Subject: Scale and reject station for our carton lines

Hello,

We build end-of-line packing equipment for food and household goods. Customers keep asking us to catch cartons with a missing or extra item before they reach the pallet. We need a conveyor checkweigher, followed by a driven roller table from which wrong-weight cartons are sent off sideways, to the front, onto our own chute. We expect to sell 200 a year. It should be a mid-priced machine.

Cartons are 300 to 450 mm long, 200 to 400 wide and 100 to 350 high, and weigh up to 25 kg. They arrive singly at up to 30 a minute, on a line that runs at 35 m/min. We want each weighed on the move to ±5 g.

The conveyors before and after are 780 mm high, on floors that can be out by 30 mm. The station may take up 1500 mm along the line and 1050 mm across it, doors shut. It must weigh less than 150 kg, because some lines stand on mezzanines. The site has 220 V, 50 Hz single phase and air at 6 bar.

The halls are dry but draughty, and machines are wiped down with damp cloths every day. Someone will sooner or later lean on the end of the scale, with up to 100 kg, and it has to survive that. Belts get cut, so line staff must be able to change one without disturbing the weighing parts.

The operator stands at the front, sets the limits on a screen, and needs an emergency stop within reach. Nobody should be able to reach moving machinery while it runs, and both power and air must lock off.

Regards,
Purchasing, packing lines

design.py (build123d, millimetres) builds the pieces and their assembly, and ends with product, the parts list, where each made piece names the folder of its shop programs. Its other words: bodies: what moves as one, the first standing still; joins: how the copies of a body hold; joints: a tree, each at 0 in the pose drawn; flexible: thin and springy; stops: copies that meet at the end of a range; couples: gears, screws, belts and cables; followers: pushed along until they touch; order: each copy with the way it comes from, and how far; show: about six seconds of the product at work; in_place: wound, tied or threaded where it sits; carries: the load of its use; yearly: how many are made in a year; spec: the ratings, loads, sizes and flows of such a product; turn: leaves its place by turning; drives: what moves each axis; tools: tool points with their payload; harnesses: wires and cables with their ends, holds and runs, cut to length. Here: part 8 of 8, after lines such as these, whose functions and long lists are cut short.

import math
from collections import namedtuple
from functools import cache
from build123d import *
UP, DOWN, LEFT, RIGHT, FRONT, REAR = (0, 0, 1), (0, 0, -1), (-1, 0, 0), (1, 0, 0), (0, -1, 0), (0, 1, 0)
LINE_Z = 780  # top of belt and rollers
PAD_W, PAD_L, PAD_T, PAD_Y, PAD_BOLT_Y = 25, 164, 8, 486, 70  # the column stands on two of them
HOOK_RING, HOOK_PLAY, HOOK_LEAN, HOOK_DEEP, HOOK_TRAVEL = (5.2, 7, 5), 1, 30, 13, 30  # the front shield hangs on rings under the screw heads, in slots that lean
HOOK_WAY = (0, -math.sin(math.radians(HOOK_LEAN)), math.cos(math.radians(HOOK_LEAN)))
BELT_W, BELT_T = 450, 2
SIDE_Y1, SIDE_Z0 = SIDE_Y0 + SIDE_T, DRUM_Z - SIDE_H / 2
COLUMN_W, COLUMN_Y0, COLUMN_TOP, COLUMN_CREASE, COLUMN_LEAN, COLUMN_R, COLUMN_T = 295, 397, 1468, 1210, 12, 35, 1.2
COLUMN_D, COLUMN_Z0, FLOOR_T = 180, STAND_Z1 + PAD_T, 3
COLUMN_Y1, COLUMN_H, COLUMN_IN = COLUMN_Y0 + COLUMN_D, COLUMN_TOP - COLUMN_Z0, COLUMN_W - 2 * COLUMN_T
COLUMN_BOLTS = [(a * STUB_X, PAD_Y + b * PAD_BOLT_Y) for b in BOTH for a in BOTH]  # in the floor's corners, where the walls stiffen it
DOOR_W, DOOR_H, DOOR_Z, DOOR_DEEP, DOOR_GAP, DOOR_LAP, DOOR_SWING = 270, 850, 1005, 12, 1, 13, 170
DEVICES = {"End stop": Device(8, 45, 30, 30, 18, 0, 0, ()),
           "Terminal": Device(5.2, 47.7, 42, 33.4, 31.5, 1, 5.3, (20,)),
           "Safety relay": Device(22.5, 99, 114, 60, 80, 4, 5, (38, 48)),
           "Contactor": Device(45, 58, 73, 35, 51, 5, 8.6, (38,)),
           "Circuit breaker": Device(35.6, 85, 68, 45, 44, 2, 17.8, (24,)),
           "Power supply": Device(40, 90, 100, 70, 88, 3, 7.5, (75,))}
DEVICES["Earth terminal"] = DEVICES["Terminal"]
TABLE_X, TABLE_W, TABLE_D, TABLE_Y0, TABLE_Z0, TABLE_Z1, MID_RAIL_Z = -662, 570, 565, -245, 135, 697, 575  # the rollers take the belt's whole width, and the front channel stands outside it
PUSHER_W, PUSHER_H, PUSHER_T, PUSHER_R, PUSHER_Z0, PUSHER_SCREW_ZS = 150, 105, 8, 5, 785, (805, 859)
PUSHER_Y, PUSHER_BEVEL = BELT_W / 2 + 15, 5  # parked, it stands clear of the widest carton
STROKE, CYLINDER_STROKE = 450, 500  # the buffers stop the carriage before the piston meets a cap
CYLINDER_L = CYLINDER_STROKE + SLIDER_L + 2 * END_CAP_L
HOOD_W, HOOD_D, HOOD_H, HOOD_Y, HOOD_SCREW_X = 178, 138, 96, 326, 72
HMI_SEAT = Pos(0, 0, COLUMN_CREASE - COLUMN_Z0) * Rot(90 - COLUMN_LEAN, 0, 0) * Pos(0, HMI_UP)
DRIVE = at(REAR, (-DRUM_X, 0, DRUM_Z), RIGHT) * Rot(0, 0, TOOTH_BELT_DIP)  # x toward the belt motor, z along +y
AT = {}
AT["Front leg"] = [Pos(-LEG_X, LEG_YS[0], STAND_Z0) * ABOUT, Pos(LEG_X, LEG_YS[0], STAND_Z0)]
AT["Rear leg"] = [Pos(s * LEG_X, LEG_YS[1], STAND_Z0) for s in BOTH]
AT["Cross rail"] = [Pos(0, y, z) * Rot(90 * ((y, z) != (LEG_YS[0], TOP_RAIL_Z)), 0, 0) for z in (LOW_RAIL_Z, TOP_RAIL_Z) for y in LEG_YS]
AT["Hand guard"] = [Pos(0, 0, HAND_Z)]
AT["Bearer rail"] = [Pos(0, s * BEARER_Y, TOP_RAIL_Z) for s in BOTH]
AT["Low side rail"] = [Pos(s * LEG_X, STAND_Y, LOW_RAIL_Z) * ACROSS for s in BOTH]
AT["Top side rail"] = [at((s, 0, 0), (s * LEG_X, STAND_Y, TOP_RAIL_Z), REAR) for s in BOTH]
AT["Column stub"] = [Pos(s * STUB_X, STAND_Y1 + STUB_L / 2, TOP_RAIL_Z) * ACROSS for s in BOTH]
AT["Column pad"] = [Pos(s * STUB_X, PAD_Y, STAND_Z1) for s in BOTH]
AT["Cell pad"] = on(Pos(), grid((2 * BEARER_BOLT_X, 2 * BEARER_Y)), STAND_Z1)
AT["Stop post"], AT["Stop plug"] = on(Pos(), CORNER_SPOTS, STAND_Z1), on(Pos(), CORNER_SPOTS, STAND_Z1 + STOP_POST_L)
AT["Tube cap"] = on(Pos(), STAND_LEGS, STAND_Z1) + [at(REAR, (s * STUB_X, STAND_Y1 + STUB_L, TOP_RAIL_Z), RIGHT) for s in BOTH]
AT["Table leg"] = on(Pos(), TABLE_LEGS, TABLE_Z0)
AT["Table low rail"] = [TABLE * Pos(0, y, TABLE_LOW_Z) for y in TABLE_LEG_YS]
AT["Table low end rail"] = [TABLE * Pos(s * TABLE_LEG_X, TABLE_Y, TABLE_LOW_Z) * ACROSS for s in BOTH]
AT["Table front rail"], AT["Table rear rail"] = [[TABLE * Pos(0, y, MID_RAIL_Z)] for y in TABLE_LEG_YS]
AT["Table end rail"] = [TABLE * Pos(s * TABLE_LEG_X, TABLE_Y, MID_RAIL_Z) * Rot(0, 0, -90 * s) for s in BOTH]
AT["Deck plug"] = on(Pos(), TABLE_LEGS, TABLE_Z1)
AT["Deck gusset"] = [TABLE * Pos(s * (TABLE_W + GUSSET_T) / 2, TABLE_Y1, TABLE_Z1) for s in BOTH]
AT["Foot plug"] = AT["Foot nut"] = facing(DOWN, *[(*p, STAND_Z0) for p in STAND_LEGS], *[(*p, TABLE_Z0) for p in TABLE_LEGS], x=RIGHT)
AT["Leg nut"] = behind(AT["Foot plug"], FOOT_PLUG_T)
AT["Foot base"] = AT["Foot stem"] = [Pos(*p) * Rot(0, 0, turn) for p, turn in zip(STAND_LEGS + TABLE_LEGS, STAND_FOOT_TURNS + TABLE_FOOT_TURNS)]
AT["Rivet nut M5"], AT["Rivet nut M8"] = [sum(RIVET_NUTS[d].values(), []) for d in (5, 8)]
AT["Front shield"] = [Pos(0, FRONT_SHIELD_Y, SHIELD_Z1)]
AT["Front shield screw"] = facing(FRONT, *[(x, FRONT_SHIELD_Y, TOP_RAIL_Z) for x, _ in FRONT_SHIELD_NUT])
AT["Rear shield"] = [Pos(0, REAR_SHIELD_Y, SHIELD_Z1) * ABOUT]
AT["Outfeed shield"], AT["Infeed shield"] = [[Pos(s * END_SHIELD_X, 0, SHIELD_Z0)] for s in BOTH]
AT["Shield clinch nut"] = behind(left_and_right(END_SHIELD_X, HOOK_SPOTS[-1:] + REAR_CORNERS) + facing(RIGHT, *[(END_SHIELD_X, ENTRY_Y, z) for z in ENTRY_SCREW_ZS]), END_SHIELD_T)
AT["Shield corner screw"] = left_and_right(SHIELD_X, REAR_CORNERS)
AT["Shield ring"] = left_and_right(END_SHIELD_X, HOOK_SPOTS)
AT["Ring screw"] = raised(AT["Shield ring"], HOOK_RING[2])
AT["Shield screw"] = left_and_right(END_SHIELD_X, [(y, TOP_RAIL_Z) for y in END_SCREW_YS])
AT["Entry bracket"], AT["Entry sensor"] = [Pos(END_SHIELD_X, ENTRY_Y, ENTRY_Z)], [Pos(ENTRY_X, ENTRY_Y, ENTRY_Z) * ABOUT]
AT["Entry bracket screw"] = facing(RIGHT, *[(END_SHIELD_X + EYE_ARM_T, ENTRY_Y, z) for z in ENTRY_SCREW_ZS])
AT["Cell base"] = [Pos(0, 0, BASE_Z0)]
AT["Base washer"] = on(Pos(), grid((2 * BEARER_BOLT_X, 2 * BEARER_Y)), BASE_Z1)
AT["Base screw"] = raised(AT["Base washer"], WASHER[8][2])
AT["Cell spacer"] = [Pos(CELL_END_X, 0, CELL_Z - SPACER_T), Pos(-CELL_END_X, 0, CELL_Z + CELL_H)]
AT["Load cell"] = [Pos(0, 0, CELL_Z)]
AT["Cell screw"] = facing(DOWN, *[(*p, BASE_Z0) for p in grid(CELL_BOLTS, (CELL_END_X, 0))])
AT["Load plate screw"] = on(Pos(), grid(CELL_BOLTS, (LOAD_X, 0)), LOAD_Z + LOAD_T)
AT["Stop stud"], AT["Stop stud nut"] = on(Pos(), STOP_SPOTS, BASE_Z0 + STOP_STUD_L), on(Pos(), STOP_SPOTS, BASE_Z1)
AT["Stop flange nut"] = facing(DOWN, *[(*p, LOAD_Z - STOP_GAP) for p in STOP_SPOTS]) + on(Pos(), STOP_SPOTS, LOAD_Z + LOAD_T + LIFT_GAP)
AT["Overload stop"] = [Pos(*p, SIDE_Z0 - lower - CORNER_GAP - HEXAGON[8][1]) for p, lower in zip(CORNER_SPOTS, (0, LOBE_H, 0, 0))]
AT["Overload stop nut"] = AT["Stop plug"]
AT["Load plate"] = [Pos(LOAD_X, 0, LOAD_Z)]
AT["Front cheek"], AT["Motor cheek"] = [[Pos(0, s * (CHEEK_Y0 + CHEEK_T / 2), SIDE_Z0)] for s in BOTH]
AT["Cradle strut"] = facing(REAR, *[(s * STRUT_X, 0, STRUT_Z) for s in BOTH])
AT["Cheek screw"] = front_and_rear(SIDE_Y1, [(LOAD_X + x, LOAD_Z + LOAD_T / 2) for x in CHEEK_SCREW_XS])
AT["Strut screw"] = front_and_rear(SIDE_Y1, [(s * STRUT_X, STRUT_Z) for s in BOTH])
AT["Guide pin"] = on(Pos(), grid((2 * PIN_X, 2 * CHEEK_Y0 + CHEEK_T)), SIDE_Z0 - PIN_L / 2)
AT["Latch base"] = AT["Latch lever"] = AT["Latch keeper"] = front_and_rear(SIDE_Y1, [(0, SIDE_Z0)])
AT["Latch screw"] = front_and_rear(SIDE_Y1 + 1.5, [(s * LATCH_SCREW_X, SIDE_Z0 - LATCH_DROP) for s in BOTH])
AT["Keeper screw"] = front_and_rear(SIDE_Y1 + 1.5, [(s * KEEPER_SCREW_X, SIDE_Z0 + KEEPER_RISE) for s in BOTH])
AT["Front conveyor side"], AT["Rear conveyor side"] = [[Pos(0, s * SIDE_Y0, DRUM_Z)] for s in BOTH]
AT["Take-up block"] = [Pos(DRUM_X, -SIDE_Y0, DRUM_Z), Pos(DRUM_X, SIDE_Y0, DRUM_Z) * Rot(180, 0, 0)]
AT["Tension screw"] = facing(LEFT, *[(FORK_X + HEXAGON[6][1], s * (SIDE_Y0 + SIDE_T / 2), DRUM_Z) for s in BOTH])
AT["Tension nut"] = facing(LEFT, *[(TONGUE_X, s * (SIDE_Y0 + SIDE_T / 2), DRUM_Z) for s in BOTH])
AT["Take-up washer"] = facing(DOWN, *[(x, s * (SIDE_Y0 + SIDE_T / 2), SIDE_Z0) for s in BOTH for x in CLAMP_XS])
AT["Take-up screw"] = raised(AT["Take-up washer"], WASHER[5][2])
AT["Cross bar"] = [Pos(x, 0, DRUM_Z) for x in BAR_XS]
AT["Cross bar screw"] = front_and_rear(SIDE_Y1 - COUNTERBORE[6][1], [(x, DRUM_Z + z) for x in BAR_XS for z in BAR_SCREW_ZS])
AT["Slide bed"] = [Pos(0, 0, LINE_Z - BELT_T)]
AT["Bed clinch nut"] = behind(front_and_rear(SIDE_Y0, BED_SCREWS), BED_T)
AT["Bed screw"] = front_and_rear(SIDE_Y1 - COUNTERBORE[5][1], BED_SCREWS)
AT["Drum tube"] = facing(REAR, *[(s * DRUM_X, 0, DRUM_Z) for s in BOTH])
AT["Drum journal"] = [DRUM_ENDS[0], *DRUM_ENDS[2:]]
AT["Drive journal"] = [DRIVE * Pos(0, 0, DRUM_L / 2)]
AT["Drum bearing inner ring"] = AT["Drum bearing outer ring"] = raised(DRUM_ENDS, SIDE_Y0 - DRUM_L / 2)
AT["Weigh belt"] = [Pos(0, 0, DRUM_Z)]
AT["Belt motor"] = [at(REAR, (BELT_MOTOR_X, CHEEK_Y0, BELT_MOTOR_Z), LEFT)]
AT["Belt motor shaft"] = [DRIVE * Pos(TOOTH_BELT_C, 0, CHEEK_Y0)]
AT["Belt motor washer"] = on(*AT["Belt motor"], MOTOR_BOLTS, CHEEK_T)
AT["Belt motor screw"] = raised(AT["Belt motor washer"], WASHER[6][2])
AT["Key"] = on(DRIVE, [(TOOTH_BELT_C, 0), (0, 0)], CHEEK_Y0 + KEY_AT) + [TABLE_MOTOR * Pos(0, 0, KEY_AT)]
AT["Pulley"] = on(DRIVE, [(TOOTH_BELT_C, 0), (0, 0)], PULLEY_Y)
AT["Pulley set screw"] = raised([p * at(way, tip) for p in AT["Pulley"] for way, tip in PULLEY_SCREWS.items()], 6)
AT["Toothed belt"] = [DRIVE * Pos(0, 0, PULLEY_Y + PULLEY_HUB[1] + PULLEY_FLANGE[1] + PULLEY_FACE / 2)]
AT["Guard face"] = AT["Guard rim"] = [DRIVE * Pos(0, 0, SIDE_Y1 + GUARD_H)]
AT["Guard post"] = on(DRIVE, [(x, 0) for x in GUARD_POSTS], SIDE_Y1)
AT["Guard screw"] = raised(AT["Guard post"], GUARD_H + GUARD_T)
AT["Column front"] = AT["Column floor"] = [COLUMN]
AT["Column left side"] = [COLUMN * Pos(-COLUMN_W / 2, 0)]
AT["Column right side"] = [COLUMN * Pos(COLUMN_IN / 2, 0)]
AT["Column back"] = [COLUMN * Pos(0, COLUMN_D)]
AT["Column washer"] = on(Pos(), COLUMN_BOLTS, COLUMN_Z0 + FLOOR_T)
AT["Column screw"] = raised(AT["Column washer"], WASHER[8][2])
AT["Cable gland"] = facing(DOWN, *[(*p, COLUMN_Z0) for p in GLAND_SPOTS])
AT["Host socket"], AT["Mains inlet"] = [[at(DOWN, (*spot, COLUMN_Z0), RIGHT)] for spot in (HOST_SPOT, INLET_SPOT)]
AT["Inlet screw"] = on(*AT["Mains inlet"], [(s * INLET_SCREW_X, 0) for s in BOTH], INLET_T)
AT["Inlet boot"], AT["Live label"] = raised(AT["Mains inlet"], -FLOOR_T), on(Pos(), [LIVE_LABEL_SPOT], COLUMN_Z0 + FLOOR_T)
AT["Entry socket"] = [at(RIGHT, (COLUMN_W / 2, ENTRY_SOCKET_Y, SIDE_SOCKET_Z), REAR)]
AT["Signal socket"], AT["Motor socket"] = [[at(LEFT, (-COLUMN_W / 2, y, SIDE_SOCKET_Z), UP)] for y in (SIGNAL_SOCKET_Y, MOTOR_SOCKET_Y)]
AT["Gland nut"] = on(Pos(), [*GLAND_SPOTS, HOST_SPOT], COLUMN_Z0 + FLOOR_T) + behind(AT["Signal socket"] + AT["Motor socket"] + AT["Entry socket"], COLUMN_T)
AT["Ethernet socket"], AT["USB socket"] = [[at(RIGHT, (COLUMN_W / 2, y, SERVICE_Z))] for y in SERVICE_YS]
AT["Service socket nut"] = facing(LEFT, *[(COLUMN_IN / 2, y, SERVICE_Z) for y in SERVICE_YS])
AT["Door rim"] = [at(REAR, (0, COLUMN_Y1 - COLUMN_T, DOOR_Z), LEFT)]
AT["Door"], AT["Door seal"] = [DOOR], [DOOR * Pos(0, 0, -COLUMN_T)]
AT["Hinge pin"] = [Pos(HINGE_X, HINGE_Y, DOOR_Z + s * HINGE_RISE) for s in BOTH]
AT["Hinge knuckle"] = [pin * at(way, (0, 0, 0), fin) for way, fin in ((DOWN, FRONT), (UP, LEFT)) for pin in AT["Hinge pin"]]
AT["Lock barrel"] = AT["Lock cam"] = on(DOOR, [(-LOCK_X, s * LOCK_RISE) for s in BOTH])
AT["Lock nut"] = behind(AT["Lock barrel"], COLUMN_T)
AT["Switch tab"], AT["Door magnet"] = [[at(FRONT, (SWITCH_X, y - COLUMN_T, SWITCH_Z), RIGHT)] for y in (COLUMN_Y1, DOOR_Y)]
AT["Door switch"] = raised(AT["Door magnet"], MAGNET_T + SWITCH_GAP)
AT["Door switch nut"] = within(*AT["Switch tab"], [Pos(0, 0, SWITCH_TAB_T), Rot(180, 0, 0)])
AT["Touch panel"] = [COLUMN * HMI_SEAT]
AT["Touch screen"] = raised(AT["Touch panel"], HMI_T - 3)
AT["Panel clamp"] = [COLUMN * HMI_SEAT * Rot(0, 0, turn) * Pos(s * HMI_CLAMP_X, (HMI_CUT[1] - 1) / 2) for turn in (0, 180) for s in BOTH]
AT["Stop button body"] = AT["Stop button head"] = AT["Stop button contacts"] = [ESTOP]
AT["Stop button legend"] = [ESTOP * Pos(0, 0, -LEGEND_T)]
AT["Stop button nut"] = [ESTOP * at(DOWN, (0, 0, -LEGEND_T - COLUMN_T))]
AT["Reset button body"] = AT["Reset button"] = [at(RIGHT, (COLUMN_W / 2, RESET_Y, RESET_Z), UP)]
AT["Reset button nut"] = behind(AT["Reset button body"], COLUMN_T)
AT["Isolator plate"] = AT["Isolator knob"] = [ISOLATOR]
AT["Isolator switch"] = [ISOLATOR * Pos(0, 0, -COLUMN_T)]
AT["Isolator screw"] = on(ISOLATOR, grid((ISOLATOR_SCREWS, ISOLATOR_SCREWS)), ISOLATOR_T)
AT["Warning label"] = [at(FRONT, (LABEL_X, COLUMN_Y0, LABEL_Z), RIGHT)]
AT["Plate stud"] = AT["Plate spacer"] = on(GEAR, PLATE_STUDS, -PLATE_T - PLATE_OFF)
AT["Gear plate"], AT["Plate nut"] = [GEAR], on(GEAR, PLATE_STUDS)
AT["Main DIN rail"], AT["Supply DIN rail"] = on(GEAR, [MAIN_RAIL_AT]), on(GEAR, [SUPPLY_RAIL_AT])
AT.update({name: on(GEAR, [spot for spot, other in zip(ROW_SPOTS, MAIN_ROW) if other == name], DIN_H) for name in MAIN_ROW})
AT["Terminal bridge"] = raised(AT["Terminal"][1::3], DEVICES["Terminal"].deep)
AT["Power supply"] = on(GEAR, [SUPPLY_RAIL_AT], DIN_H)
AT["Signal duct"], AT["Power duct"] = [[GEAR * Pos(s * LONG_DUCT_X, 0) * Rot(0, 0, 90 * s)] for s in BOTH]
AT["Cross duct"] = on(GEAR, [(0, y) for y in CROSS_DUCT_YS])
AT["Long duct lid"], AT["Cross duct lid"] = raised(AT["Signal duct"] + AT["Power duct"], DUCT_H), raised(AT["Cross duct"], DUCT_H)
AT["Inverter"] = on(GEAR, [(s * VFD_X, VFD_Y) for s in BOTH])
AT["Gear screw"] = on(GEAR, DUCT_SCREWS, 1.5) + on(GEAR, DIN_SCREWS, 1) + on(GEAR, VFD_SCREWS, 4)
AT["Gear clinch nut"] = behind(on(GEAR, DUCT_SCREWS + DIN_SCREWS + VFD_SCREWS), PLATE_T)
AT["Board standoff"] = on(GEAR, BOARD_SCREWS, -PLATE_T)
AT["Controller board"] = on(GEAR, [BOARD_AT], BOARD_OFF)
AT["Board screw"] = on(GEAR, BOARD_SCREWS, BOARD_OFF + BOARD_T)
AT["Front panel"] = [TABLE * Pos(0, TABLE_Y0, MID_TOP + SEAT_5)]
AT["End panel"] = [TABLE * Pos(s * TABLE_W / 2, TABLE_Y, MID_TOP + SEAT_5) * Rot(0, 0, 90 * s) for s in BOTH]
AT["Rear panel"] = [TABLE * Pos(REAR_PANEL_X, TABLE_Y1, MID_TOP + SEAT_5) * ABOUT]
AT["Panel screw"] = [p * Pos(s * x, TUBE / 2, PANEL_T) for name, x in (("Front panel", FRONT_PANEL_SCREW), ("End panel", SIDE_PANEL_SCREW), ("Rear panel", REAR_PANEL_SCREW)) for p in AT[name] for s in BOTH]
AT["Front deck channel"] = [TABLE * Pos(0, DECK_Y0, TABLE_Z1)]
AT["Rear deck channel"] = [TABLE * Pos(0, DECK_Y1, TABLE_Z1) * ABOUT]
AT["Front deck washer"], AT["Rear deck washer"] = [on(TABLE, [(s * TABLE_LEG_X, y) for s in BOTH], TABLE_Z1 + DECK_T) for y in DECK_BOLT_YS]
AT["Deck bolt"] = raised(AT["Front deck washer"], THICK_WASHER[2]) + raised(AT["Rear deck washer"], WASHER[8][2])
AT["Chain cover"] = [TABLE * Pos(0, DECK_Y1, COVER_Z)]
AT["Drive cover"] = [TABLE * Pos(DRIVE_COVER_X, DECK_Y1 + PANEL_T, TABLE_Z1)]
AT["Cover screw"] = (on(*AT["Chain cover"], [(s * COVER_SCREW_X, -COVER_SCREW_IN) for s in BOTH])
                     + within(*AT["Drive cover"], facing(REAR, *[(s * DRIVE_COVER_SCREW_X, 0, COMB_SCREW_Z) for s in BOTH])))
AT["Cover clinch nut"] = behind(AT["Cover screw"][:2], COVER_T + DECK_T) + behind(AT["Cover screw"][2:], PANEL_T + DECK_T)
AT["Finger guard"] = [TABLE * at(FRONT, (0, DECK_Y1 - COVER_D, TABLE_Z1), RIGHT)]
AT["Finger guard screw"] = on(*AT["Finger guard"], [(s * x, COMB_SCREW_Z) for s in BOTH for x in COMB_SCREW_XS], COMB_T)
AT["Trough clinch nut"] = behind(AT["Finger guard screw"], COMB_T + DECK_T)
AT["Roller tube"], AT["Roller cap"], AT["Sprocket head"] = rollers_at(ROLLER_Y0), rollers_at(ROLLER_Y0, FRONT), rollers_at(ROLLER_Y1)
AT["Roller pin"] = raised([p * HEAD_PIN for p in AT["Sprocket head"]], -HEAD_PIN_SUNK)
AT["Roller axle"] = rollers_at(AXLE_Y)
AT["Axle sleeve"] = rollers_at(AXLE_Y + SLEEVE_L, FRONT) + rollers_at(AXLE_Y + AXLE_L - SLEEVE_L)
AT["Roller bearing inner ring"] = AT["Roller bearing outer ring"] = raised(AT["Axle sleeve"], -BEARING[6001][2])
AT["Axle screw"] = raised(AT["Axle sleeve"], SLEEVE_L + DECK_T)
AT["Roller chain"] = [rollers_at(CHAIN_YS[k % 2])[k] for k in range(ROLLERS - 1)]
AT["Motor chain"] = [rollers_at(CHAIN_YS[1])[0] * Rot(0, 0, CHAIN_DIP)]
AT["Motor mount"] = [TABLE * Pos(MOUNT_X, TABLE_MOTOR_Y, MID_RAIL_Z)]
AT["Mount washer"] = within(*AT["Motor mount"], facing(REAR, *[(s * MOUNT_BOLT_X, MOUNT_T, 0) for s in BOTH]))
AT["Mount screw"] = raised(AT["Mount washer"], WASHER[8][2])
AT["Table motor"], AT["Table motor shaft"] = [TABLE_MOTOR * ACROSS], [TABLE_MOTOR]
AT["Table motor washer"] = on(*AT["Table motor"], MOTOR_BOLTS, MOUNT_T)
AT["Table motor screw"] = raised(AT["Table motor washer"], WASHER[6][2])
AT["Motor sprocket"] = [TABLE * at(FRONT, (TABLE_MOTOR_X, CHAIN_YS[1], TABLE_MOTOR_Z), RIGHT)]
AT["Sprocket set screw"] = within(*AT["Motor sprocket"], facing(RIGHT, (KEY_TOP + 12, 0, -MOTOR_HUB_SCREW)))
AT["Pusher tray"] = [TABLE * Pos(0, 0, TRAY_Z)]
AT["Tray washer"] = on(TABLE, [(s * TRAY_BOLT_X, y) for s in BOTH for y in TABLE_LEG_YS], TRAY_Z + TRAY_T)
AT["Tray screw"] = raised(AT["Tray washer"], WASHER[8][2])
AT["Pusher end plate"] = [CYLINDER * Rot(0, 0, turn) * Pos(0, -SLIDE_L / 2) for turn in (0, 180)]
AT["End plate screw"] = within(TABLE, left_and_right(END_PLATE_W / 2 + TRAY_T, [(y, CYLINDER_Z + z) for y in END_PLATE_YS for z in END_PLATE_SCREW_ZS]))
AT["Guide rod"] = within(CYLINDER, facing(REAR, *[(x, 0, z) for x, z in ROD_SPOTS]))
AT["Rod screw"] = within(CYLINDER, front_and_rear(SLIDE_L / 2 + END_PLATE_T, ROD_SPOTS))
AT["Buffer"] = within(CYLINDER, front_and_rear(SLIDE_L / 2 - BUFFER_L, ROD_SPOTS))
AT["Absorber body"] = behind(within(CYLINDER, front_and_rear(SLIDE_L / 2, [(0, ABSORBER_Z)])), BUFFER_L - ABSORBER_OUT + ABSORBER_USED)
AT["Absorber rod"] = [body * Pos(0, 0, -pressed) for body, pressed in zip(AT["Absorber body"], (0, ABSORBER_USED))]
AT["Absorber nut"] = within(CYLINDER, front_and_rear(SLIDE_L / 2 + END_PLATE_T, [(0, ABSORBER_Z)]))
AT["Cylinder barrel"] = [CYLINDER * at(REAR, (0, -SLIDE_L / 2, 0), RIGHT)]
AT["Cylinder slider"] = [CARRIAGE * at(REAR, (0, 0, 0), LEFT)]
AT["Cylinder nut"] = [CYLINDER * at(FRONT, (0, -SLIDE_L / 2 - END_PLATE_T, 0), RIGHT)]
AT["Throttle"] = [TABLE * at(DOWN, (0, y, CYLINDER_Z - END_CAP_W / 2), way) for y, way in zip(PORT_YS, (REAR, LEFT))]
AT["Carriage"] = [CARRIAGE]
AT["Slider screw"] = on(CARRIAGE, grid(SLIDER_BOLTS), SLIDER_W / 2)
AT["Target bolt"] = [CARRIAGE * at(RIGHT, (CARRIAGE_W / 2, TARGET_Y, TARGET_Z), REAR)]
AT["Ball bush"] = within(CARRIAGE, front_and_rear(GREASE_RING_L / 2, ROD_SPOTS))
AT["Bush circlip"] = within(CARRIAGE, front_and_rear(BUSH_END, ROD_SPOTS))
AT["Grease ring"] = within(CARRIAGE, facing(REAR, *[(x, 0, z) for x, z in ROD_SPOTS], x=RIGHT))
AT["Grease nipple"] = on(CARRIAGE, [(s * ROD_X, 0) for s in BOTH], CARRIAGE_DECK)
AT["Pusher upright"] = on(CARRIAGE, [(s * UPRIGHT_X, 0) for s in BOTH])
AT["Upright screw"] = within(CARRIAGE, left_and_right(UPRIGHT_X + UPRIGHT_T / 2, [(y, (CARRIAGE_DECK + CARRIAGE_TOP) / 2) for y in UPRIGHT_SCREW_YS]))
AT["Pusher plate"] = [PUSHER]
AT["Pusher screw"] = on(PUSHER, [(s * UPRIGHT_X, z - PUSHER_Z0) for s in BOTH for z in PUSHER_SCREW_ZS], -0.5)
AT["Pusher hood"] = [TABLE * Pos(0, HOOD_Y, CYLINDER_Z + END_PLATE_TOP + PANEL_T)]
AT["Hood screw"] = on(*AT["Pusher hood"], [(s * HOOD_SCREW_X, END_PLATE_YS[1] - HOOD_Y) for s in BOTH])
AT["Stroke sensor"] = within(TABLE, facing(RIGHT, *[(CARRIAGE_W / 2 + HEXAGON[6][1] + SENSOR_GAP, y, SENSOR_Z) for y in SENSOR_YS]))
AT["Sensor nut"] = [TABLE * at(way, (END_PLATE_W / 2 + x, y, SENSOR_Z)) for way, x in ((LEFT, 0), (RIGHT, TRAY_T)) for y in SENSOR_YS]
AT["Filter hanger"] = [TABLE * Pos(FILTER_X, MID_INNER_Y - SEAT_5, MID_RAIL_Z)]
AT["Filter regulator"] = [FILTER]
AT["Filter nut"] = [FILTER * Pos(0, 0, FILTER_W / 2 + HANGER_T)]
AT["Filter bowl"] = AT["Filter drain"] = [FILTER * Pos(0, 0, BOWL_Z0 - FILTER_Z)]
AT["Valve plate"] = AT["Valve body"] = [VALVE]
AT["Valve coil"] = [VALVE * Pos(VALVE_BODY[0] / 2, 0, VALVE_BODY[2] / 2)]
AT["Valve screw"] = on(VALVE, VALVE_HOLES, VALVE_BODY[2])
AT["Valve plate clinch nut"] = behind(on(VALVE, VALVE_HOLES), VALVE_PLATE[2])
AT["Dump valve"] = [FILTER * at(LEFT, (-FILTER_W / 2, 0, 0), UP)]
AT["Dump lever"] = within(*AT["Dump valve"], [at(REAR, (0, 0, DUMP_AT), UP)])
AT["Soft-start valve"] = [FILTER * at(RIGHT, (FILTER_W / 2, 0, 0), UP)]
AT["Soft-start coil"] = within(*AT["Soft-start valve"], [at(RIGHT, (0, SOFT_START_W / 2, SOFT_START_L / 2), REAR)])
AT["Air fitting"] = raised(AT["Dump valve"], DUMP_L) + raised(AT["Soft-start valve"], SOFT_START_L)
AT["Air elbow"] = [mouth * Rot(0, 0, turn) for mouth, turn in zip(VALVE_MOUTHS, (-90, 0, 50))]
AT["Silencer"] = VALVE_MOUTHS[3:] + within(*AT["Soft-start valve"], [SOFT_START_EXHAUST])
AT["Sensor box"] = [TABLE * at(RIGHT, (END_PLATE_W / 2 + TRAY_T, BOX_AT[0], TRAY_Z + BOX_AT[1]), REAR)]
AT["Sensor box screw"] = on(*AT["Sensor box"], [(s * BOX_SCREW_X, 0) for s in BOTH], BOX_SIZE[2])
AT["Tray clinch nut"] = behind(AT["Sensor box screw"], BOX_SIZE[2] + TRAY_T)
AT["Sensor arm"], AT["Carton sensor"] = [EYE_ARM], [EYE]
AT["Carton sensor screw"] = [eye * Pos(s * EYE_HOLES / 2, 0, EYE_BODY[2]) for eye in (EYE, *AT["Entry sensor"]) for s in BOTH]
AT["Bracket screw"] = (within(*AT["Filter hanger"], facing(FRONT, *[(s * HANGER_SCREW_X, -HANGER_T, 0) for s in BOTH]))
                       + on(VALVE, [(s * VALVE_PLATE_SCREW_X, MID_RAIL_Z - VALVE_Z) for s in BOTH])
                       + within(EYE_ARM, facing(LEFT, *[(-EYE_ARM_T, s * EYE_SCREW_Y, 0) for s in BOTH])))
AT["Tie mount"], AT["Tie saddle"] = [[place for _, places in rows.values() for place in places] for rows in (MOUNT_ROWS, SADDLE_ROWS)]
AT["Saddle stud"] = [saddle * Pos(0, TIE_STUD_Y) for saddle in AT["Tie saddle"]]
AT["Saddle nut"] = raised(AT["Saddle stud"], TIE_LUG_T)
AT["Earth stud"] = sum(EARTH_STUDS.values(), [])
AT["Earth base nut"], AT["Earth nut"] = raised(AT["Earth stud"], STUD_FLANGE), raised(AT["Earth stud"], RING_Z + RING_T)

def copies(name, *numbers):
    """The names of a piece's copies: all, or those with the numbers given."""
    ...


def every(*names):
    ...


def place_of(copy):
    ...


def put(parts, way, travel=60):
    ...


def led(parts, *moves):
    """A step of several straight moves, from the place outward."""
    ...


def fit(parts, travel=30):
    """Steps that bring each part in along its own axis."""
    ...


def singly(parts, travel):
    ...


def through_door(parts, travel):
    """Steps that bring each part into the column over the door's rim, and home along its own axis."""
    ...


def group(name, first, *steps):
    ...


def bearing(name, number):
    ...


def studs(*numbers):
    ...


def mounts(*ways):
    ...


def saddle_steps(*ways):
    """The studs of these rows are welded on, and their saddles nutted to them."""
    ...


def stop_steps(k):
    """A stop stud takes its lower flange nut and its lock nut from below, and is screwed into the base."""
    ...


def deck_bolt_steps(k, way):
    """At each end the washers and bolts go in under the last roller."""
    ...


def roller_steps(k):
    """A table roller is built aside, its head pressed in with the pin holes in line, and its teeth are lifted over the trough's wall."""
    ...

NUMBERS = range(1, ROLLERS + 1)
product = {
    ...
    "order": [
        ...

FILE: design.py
        *[step for k in range(1, len(AT["Foot stem"]) + 1) for step in ({"group": f"foot {k}", "steps": [{"put": [f"Foot base-{k}", f"Foot stem-{k}"]}, put(f"Foot nut-{k}", UP, 80)]}, put(f"@foot {k}", DOWN, 70))],
        # the pusher
        group("tray", "Pusher tray-1", *fit(copies("Tray clinch nut")), *saddle_steps("tray", "flank")),
        put("@tray", UP, 120), *fit(copies("Tray washer")), *fit(copies("Tray screw")),
        group("carriage", "Carriage-1", *fit(copies("Grease ring"), 90), *fit(copies("Ball bush"), 50), *fit(every("Bush circlip", "Target bolt", "Grease nipple")),
              put(copies("Pusher upright"), UP), *fit(copies("Upright screw"))),
        *[group(f"end plate {k}", f"Pusher end plate-{k}", *fit([f"Absorber body-{k}", f"Absorber rod-{k}"], 40), *fit([f"Absorber nut-{k}"])) for k in (1, 2)],
        {"group": "pusher slide", "steps": [
            {"put": every("Cylinder barrel", "Cylinder slider")}, *fit(copies("Slider screw")), put("@carriage", UP), put(copies("Guide rod"), FRONT, CYLINDER_L), *fit(copies("Buffer"), 40),
            put("@end plate 1", FRONT), put("@end plate 2", REAR), *fit(every("Rod screw", "Cylinder nut"))]},
        put("@pusher slide", UP, 120), *fit(copies("End plate screw"), 20), *fit(copies("Throttle"), 70),
        put(copies("Sensor nut", 1, 2), UP), *fit(copies("Stroke sensor")), *fit(copies("Sensor nut", 3, 4), 55), *fit(["Sensor box-1"]), *fit(copies("Sensor box screw")),
        # the table's drive, air supply and sensor
        group("valve plate", "Valve plate-1", *fit(copies("Valve plate clinch nut"))),
        put("@valve plate", FRONT, 30), put("Filter hanger-1", FRONT, 30), put("Sensor arm-1", LEFT, 30), *fit(copies("Bracket screw")),
        {"group": "table drive", "steps": [
            {"put": every("Table motor", "Table motor shaft")}, put("Motor mount-1", REAR), *fit(copies("Table motor washer")), *fit(copies("Table motor screw")),
            put("Key-3", RIGHT, 10), put("Motor sprocket-1", REAR), *fit(["Sprocket set screw-1"], 20)]},
        put("@table drive", UP, 150), *fit(copies("Mount washer")), *fit(copies("Mount screw")),
        {"group": "valve", "steps": [{"put": every("Valve body", "Valve coil")}, *fit(copies("Air elbow") + copies("Silencer", 1, 2))]},
        put("@valve", FRONT), put("Carton sensor-1", LEFT, 30), *fit(copies("Valve screw") + copies("Carton sensor screw", 1, 2)),
        {"group": "filter", "steps": [{"put": every("Filter regulator", "Filter bowl", "Filter drain")}, put(every("Dump valve", "Dump lever"), LEFT), put(every("Soft-start valve", "Soft-start coil"), RIGHT),
                                      *fit(copies("Air fitting") + ["Silencer-3"])]},
        put("@filter", DOWN, 80), *fit(["Filter nut-1"], 55),
        # deck, rollers and chains
        group("rear panel", "Rear panel-1", *saddle_steps("panel")),
        put("Front panel-1", FRONT), put("End panel-1", LEFT), put("End panel-2", RIGHT), put("@rear panel", REAR), *fit(copies("Panel screw")),
        group("deck", "Rear deck channel-1", *fit(every("Cover clinch nut", "Trough clinch nut")), *saddle_steps("deck"), *[step for k in NUMBERS for step in roller_steps(k)],
              put("Front deck channel-1", FRONT), *fit(copies("Axle screw", *NUMBERS))),
        put("@deck", UP, 200), *deck_bolt_steps(1, LEFT), *deck_bolt_steps(2, RIGHT),
        {"put": every("Roller chain", "Motor chain"), "in_place": "wound"},  # laid on open and closed with a connecting link
        put("Chain cover-1", UP, 120), put("Drive cover-1", REAR), *fit(copies("Cover screw")), put("Finger guard-1", UP, 120), *fit(copies("Finger guard screw"), 15),
        put("Pusher plate-1", FRONT), *fit(copies("Pusher screw")),
        put("Pusher hood-1", REAR, HOOD_D), *fit(copies("Hood screw")),
        # load cell and cradle
        group("cell", "Cell base-1", put("Cell spacer-1", UP), put("Load cell-1", UP), *fit(copies("Cell screw"), 45), *stop_steps(1), *stop_steps(2)),
        put("@cell", UP), *fit(copies("Base washer")), *fit(copies("Base screw"), 40), *fit(copies("Overload stop nut")), *fit(copies("Overload stop"), 70),
        group("cradle", "Load plate-1", put("Motor cheek-1", REAR), put(copies("Cradle strut"), FRONT), put("Front cheek-1", FRONT), *fit(every("Cheek screw", "Strut screw", "Guide pin")),
              put(every("Belt motor", "Belt motor shaft"), FRONT), *fit(copies("Belt motor washer")), *fit(every("Belt motor screw", "Guard post")),
              put("Key-1", DRIVE.x_axis.direction, 10), put("Pulley-1", REAR), *fit(copies("Pulley set screw", 1, 2), 12)),
        put("Cell spacer-2", UP), put("@cradle", UP, 100), *fit(copies("Load plate screw"), 55), *fit(copies("Stop flange nut", 3, 4)),
        # the weigh conveyor; its belt goes on with the take-up run in, and is tensioned afterwards
        group("drive drum", "Drum tube-1", *fit(["Drum journal-1", "Drive journal-1"]), put(bearing("Drum", 1), FRONT), put(bearing("Drum", 2), REAR)),
        group("idle drum", "Drum tube-2", *fit(copies("Drum journal", 2, 3)), put(bearing("Drum", 3), FRONT), put(bearing("Drum", 4), REAR),
              put("Take-up block-1", FRONT), put("Take-up block-2", REAR), *fit(copies("Tension nut")), *fit(copies("Tension screw"))),
        group("bed", "Slide bed-1", *fit(copies("Bed clinch nut"))),
        group("conveyor", "Front conveyor side-1", put(copies("Cross bar"), REAR), put("@drive drum", REAR), put("Rear conveyor side-1", REAR), *fit(copies("Cross bar screw")),
              put("@bed", UP), *fit(copies("Bed screw")), put("@idle drum", RIGHT, 100), put("Weigh belt-1", FRONT, 2 * SIDE_Y1),
              *fit(copies("Take-up washer")), *fit(copies("Take-up screw")), *fit(copies("Latch keeper")), *fit(copies("Keeper screw")),
              put("Key-2", DRIVE.x_axis.direction, 10), put("Pulley-2", REAR), *fit(copies("Pulley set screw", 3, 4), 12)),
        put("@conveyor", UP), *fit(every("Latch base", "Latch lever")), *fit(copies("Latch screw")),

        {"put": ["Toothed belt-1"], "in_place": "wound"},  # slipped over the flanges with the motor slid toward the drum, then tensioned
        group("guard", "Guard face-1", put("Guard rim-1", FRONT)), put("@guard", REAR, 45), *fit(copies("Guard screw")),
        # the column
        group("gear", "Gear plate-1", put(every("Board standoff", "Gear clinch nut"), FRONT), *fit(every("Main DIN rail", "Supply DIN rail", "Signal duct", "Power duct", "Cross duct", "Inverter")), *fit(copies("Gear screw"), 130),
              *[put(device, REAR, 130) for device in every(*DEVICES, "Controller board")], *fit(every("Board screw", "Terminal bridge"), 130)),
        group("door", "Door-1", put(copies("Hinge knuckle", 3, 4), RIGHT), *singly([*studs(4), "Earth nut-4"], 25), put(every("Door seal", "Door magnet"), FRONT),
              *fit(copies("Lock barrel")), *fit(copies("Lock nut")), put(copies("Lock cam"), FRONT)),
        group("back", "Column back-1", put(["Door rim-1", *copies("Hinge knuckle", 1, 2)], REAR), put("Switch tab-1", FRONT)),
        group("column", "Column front-1", *fit(copies("Plate stud")), put("Column floor-1", REAR), put("Column left side-1", LEFT), put("Column right side-1", RIGHT), put("@back", REAR),
              *through_door(studs(1, 2, 3), 25), *singly(studs(5), 25), *saddle_steps("side"),
              *fit(every("Cable gland", "Mains inlet", "Host socket", "Signal socket", "Motor socket", "Entry socket", "Ethernet socket", "USB socket"), 40), *fit(copies("Inlet screw")),
              *through_door(copies("Gland nut"), 16), *through_door(copies("Service socket nut"), 40)),
        put("@column", UP), *[led([f"{name}-{k}"], (0, 0, 20), (-x / 4, (PAD_Y - y) / 3, 0), (0, 0, 50), (0, COLUMN_D, 0))
                              for name in ("Column washer", "Column screw") for k, (x, y) in enumerate(COLUMN_BOLTS, 1)],
        *through_door(mounts("floor", "wall"), 25), *through_door(mounts("ceiling"), 90),
        *fit(copies("Plate spacer")), led(["@gear"], (0, 20, 0), (0, 0, 30), (0, COLUMN_D, 0)), *fit(copies("Plate nut")),
        *fit(every("Touch panel", "Touch screen"), 50),
        *[led(copies("Panel clamp", k, k + 1), place_of(f"Panel clamp-{k}").y_axis.direction * 6, HMI_SEAT.z_axis.direction * -45, (0, 0, -30), (0, COLUMN_D, 0)) for k in (1, 3)],
        *fit(["Stop button legend-1"]), *fit(every("Stop button body", "Stop button head")), *fit(["Stop button nut-1"]), put("Stop button contacts-1", REAR),
        *fit(every("Reset button body", "Reset button"), 45), *through_door(["Reset button nut-1"], 45), *through_door(["Live label-1"], 25),
        group("door switch", "Door switch-1", put("Door switch nut-1", REAR)), led(["@door switch"], (0, -15, 0), (0, 0, -40), (0, COLUMN_D, 0)), *fit(["Door switch nut-2"]),
        put("Isolator switch-1", RIGHT), *fit(every("Isolator plate", "Isolator knob")), *fit(copies("Isolator screw")), put("Warning label-1", FRONT),
        *through_door(["Inlet boot-1"], -50),  # threaded on the inlet's wires beforehand, and pushed down once they are plugged
        *through_door(copies("Earth nut", 1, 2, 3), 25), *fit(every("Long duct lid", "Cross duct lid"), 130),
        # the nuts of the door's earth wire are only run on so far, and come off again for its rings once the door hangs
        {**led(["@door"], (11.5, 0, 0), (0, 100, 0)), "turn": {"at": [DOOR_LAP - DOOR_W / 2, COLUMN_Y1 - COLUMN_T, DOOR_Z], "axis": list(UP), "angle": 3}}, *fit(copies("Hinge pin"), 70),
        # the shields
        group("outfeed shield", "Outfeed shield-1", *fit(copies("Shield clinch nut", 1, 2, 3))), put("@outfeed shield", REAR, 800),
        group("infeed shield", "Infeed shield-1", *fit(copies("Shield clinch nut", 4, 5, 6, 7, 8)), *saddle_steps("infeed")), put("@infeed shield", RIGHT),
        put("Entry bracket-1", RIGHT), *fit(every("Entry bracket screw", "Entry sensor")), *fit(copies("Carton sensor screw", 3, 4)),
        group("rear shield", "Rear shield-1", *saddle_steps("shield")), put("@rear shield", UP, 240),
        *fit(copies("Shield ring"), 20), *fit(every("Ring screw", "Shield screw", "Shield corner screw"), 20), led(["Front shield-1"], Vector(HOOK_WAY) * HOOK_TRAVEL, (0, -60, 0)), *fit(copies("Front shield screw")), *singly(copies("Earth nut", 5, 6), 25),
    ],
    "show": [
        {"move": {"belt motor": -1080, "table motor": -1470}, "seconds": 2, "steady": True},
        {"move": {"belt motor": -1620, "table motor": -2205, "pusher": STROKE}, "seconds": 1, "steady": True},
        {"move": {"belt motor": -2160, "table motor": -2940, "pusher": 0}, "seconds": 1, "steady": True},
        {"move": {"belt motor": -3240, "table motor": -4410}, "seconds": 2, "steady": True},
    ],
    "spec": {
        "size": [1320, 930, COLUMN_TOP],
        "grams": 103000,
        "volts": 220,
        "watts": 100,
        "mates": [["Column front-1", "22 hole"], ["Air fitting-1", "push-in 8"], ["Filter regulator-1", "G1/4 port"], ["Drive journal-1", "keyed shaft 12"], ["Motor sprocket-1", "keyed hub 12"],
                  ["Drum journal-1", "shaft seat 6002"], ["Take-up block-1", "housing seat 6002"], ["Sprocket head-1", "housing seat 6001"], ["Carriage-1", "bush seat LM16"], ["Guide rod-1", "rod LM16"]],
        # the soft-start valve is drawn switched on; beyond it the air goes on by the hoses
        "flows": [{"of": "air", "bar": 6, "in": list((place_of("Air fitting-1") * Pos(0, 0, 15)).position), "out": list((place_of("Air fitting-2") * Pos(0, 0, 1)).position),
                   "open": {"dump valve": 0}, "shut": {"dump valve": 90}, "bore": 5}],
        "work": [{"drive": "pusher", "by": "fluid", "out": "pusher", "travel": STROKE, "newtons": 240, "rated": 400},
                 {"drive": "belt motor", "by": "motor", "out": "drive drum", "travel": 360, "newtons": 3400, "rated": 3850},  # 30 kg on a worn belt at friction 0.3, and 10 N of drag
                 {"drive": "table motor", "by": "motor", "out": "roller 1", "travel": 360, "newtons": 2200, "rated": 2550}],  # the rollers turn on under a 30 kg carton that is held, at friction 0.3
        "loads": [{"on": "Slide bed-1", "newtons": 300, "way": list(DOWN), "at": [0, 0, LINE_Z - BELT_T]},
                  {"on": "Pusher plate-1", "newtons": 400, "way": list(REAR), "at": [TABLE_X, PUSHER_Y, PUSHER_Z0 + PUSHER_H / 2]}],
    },
}
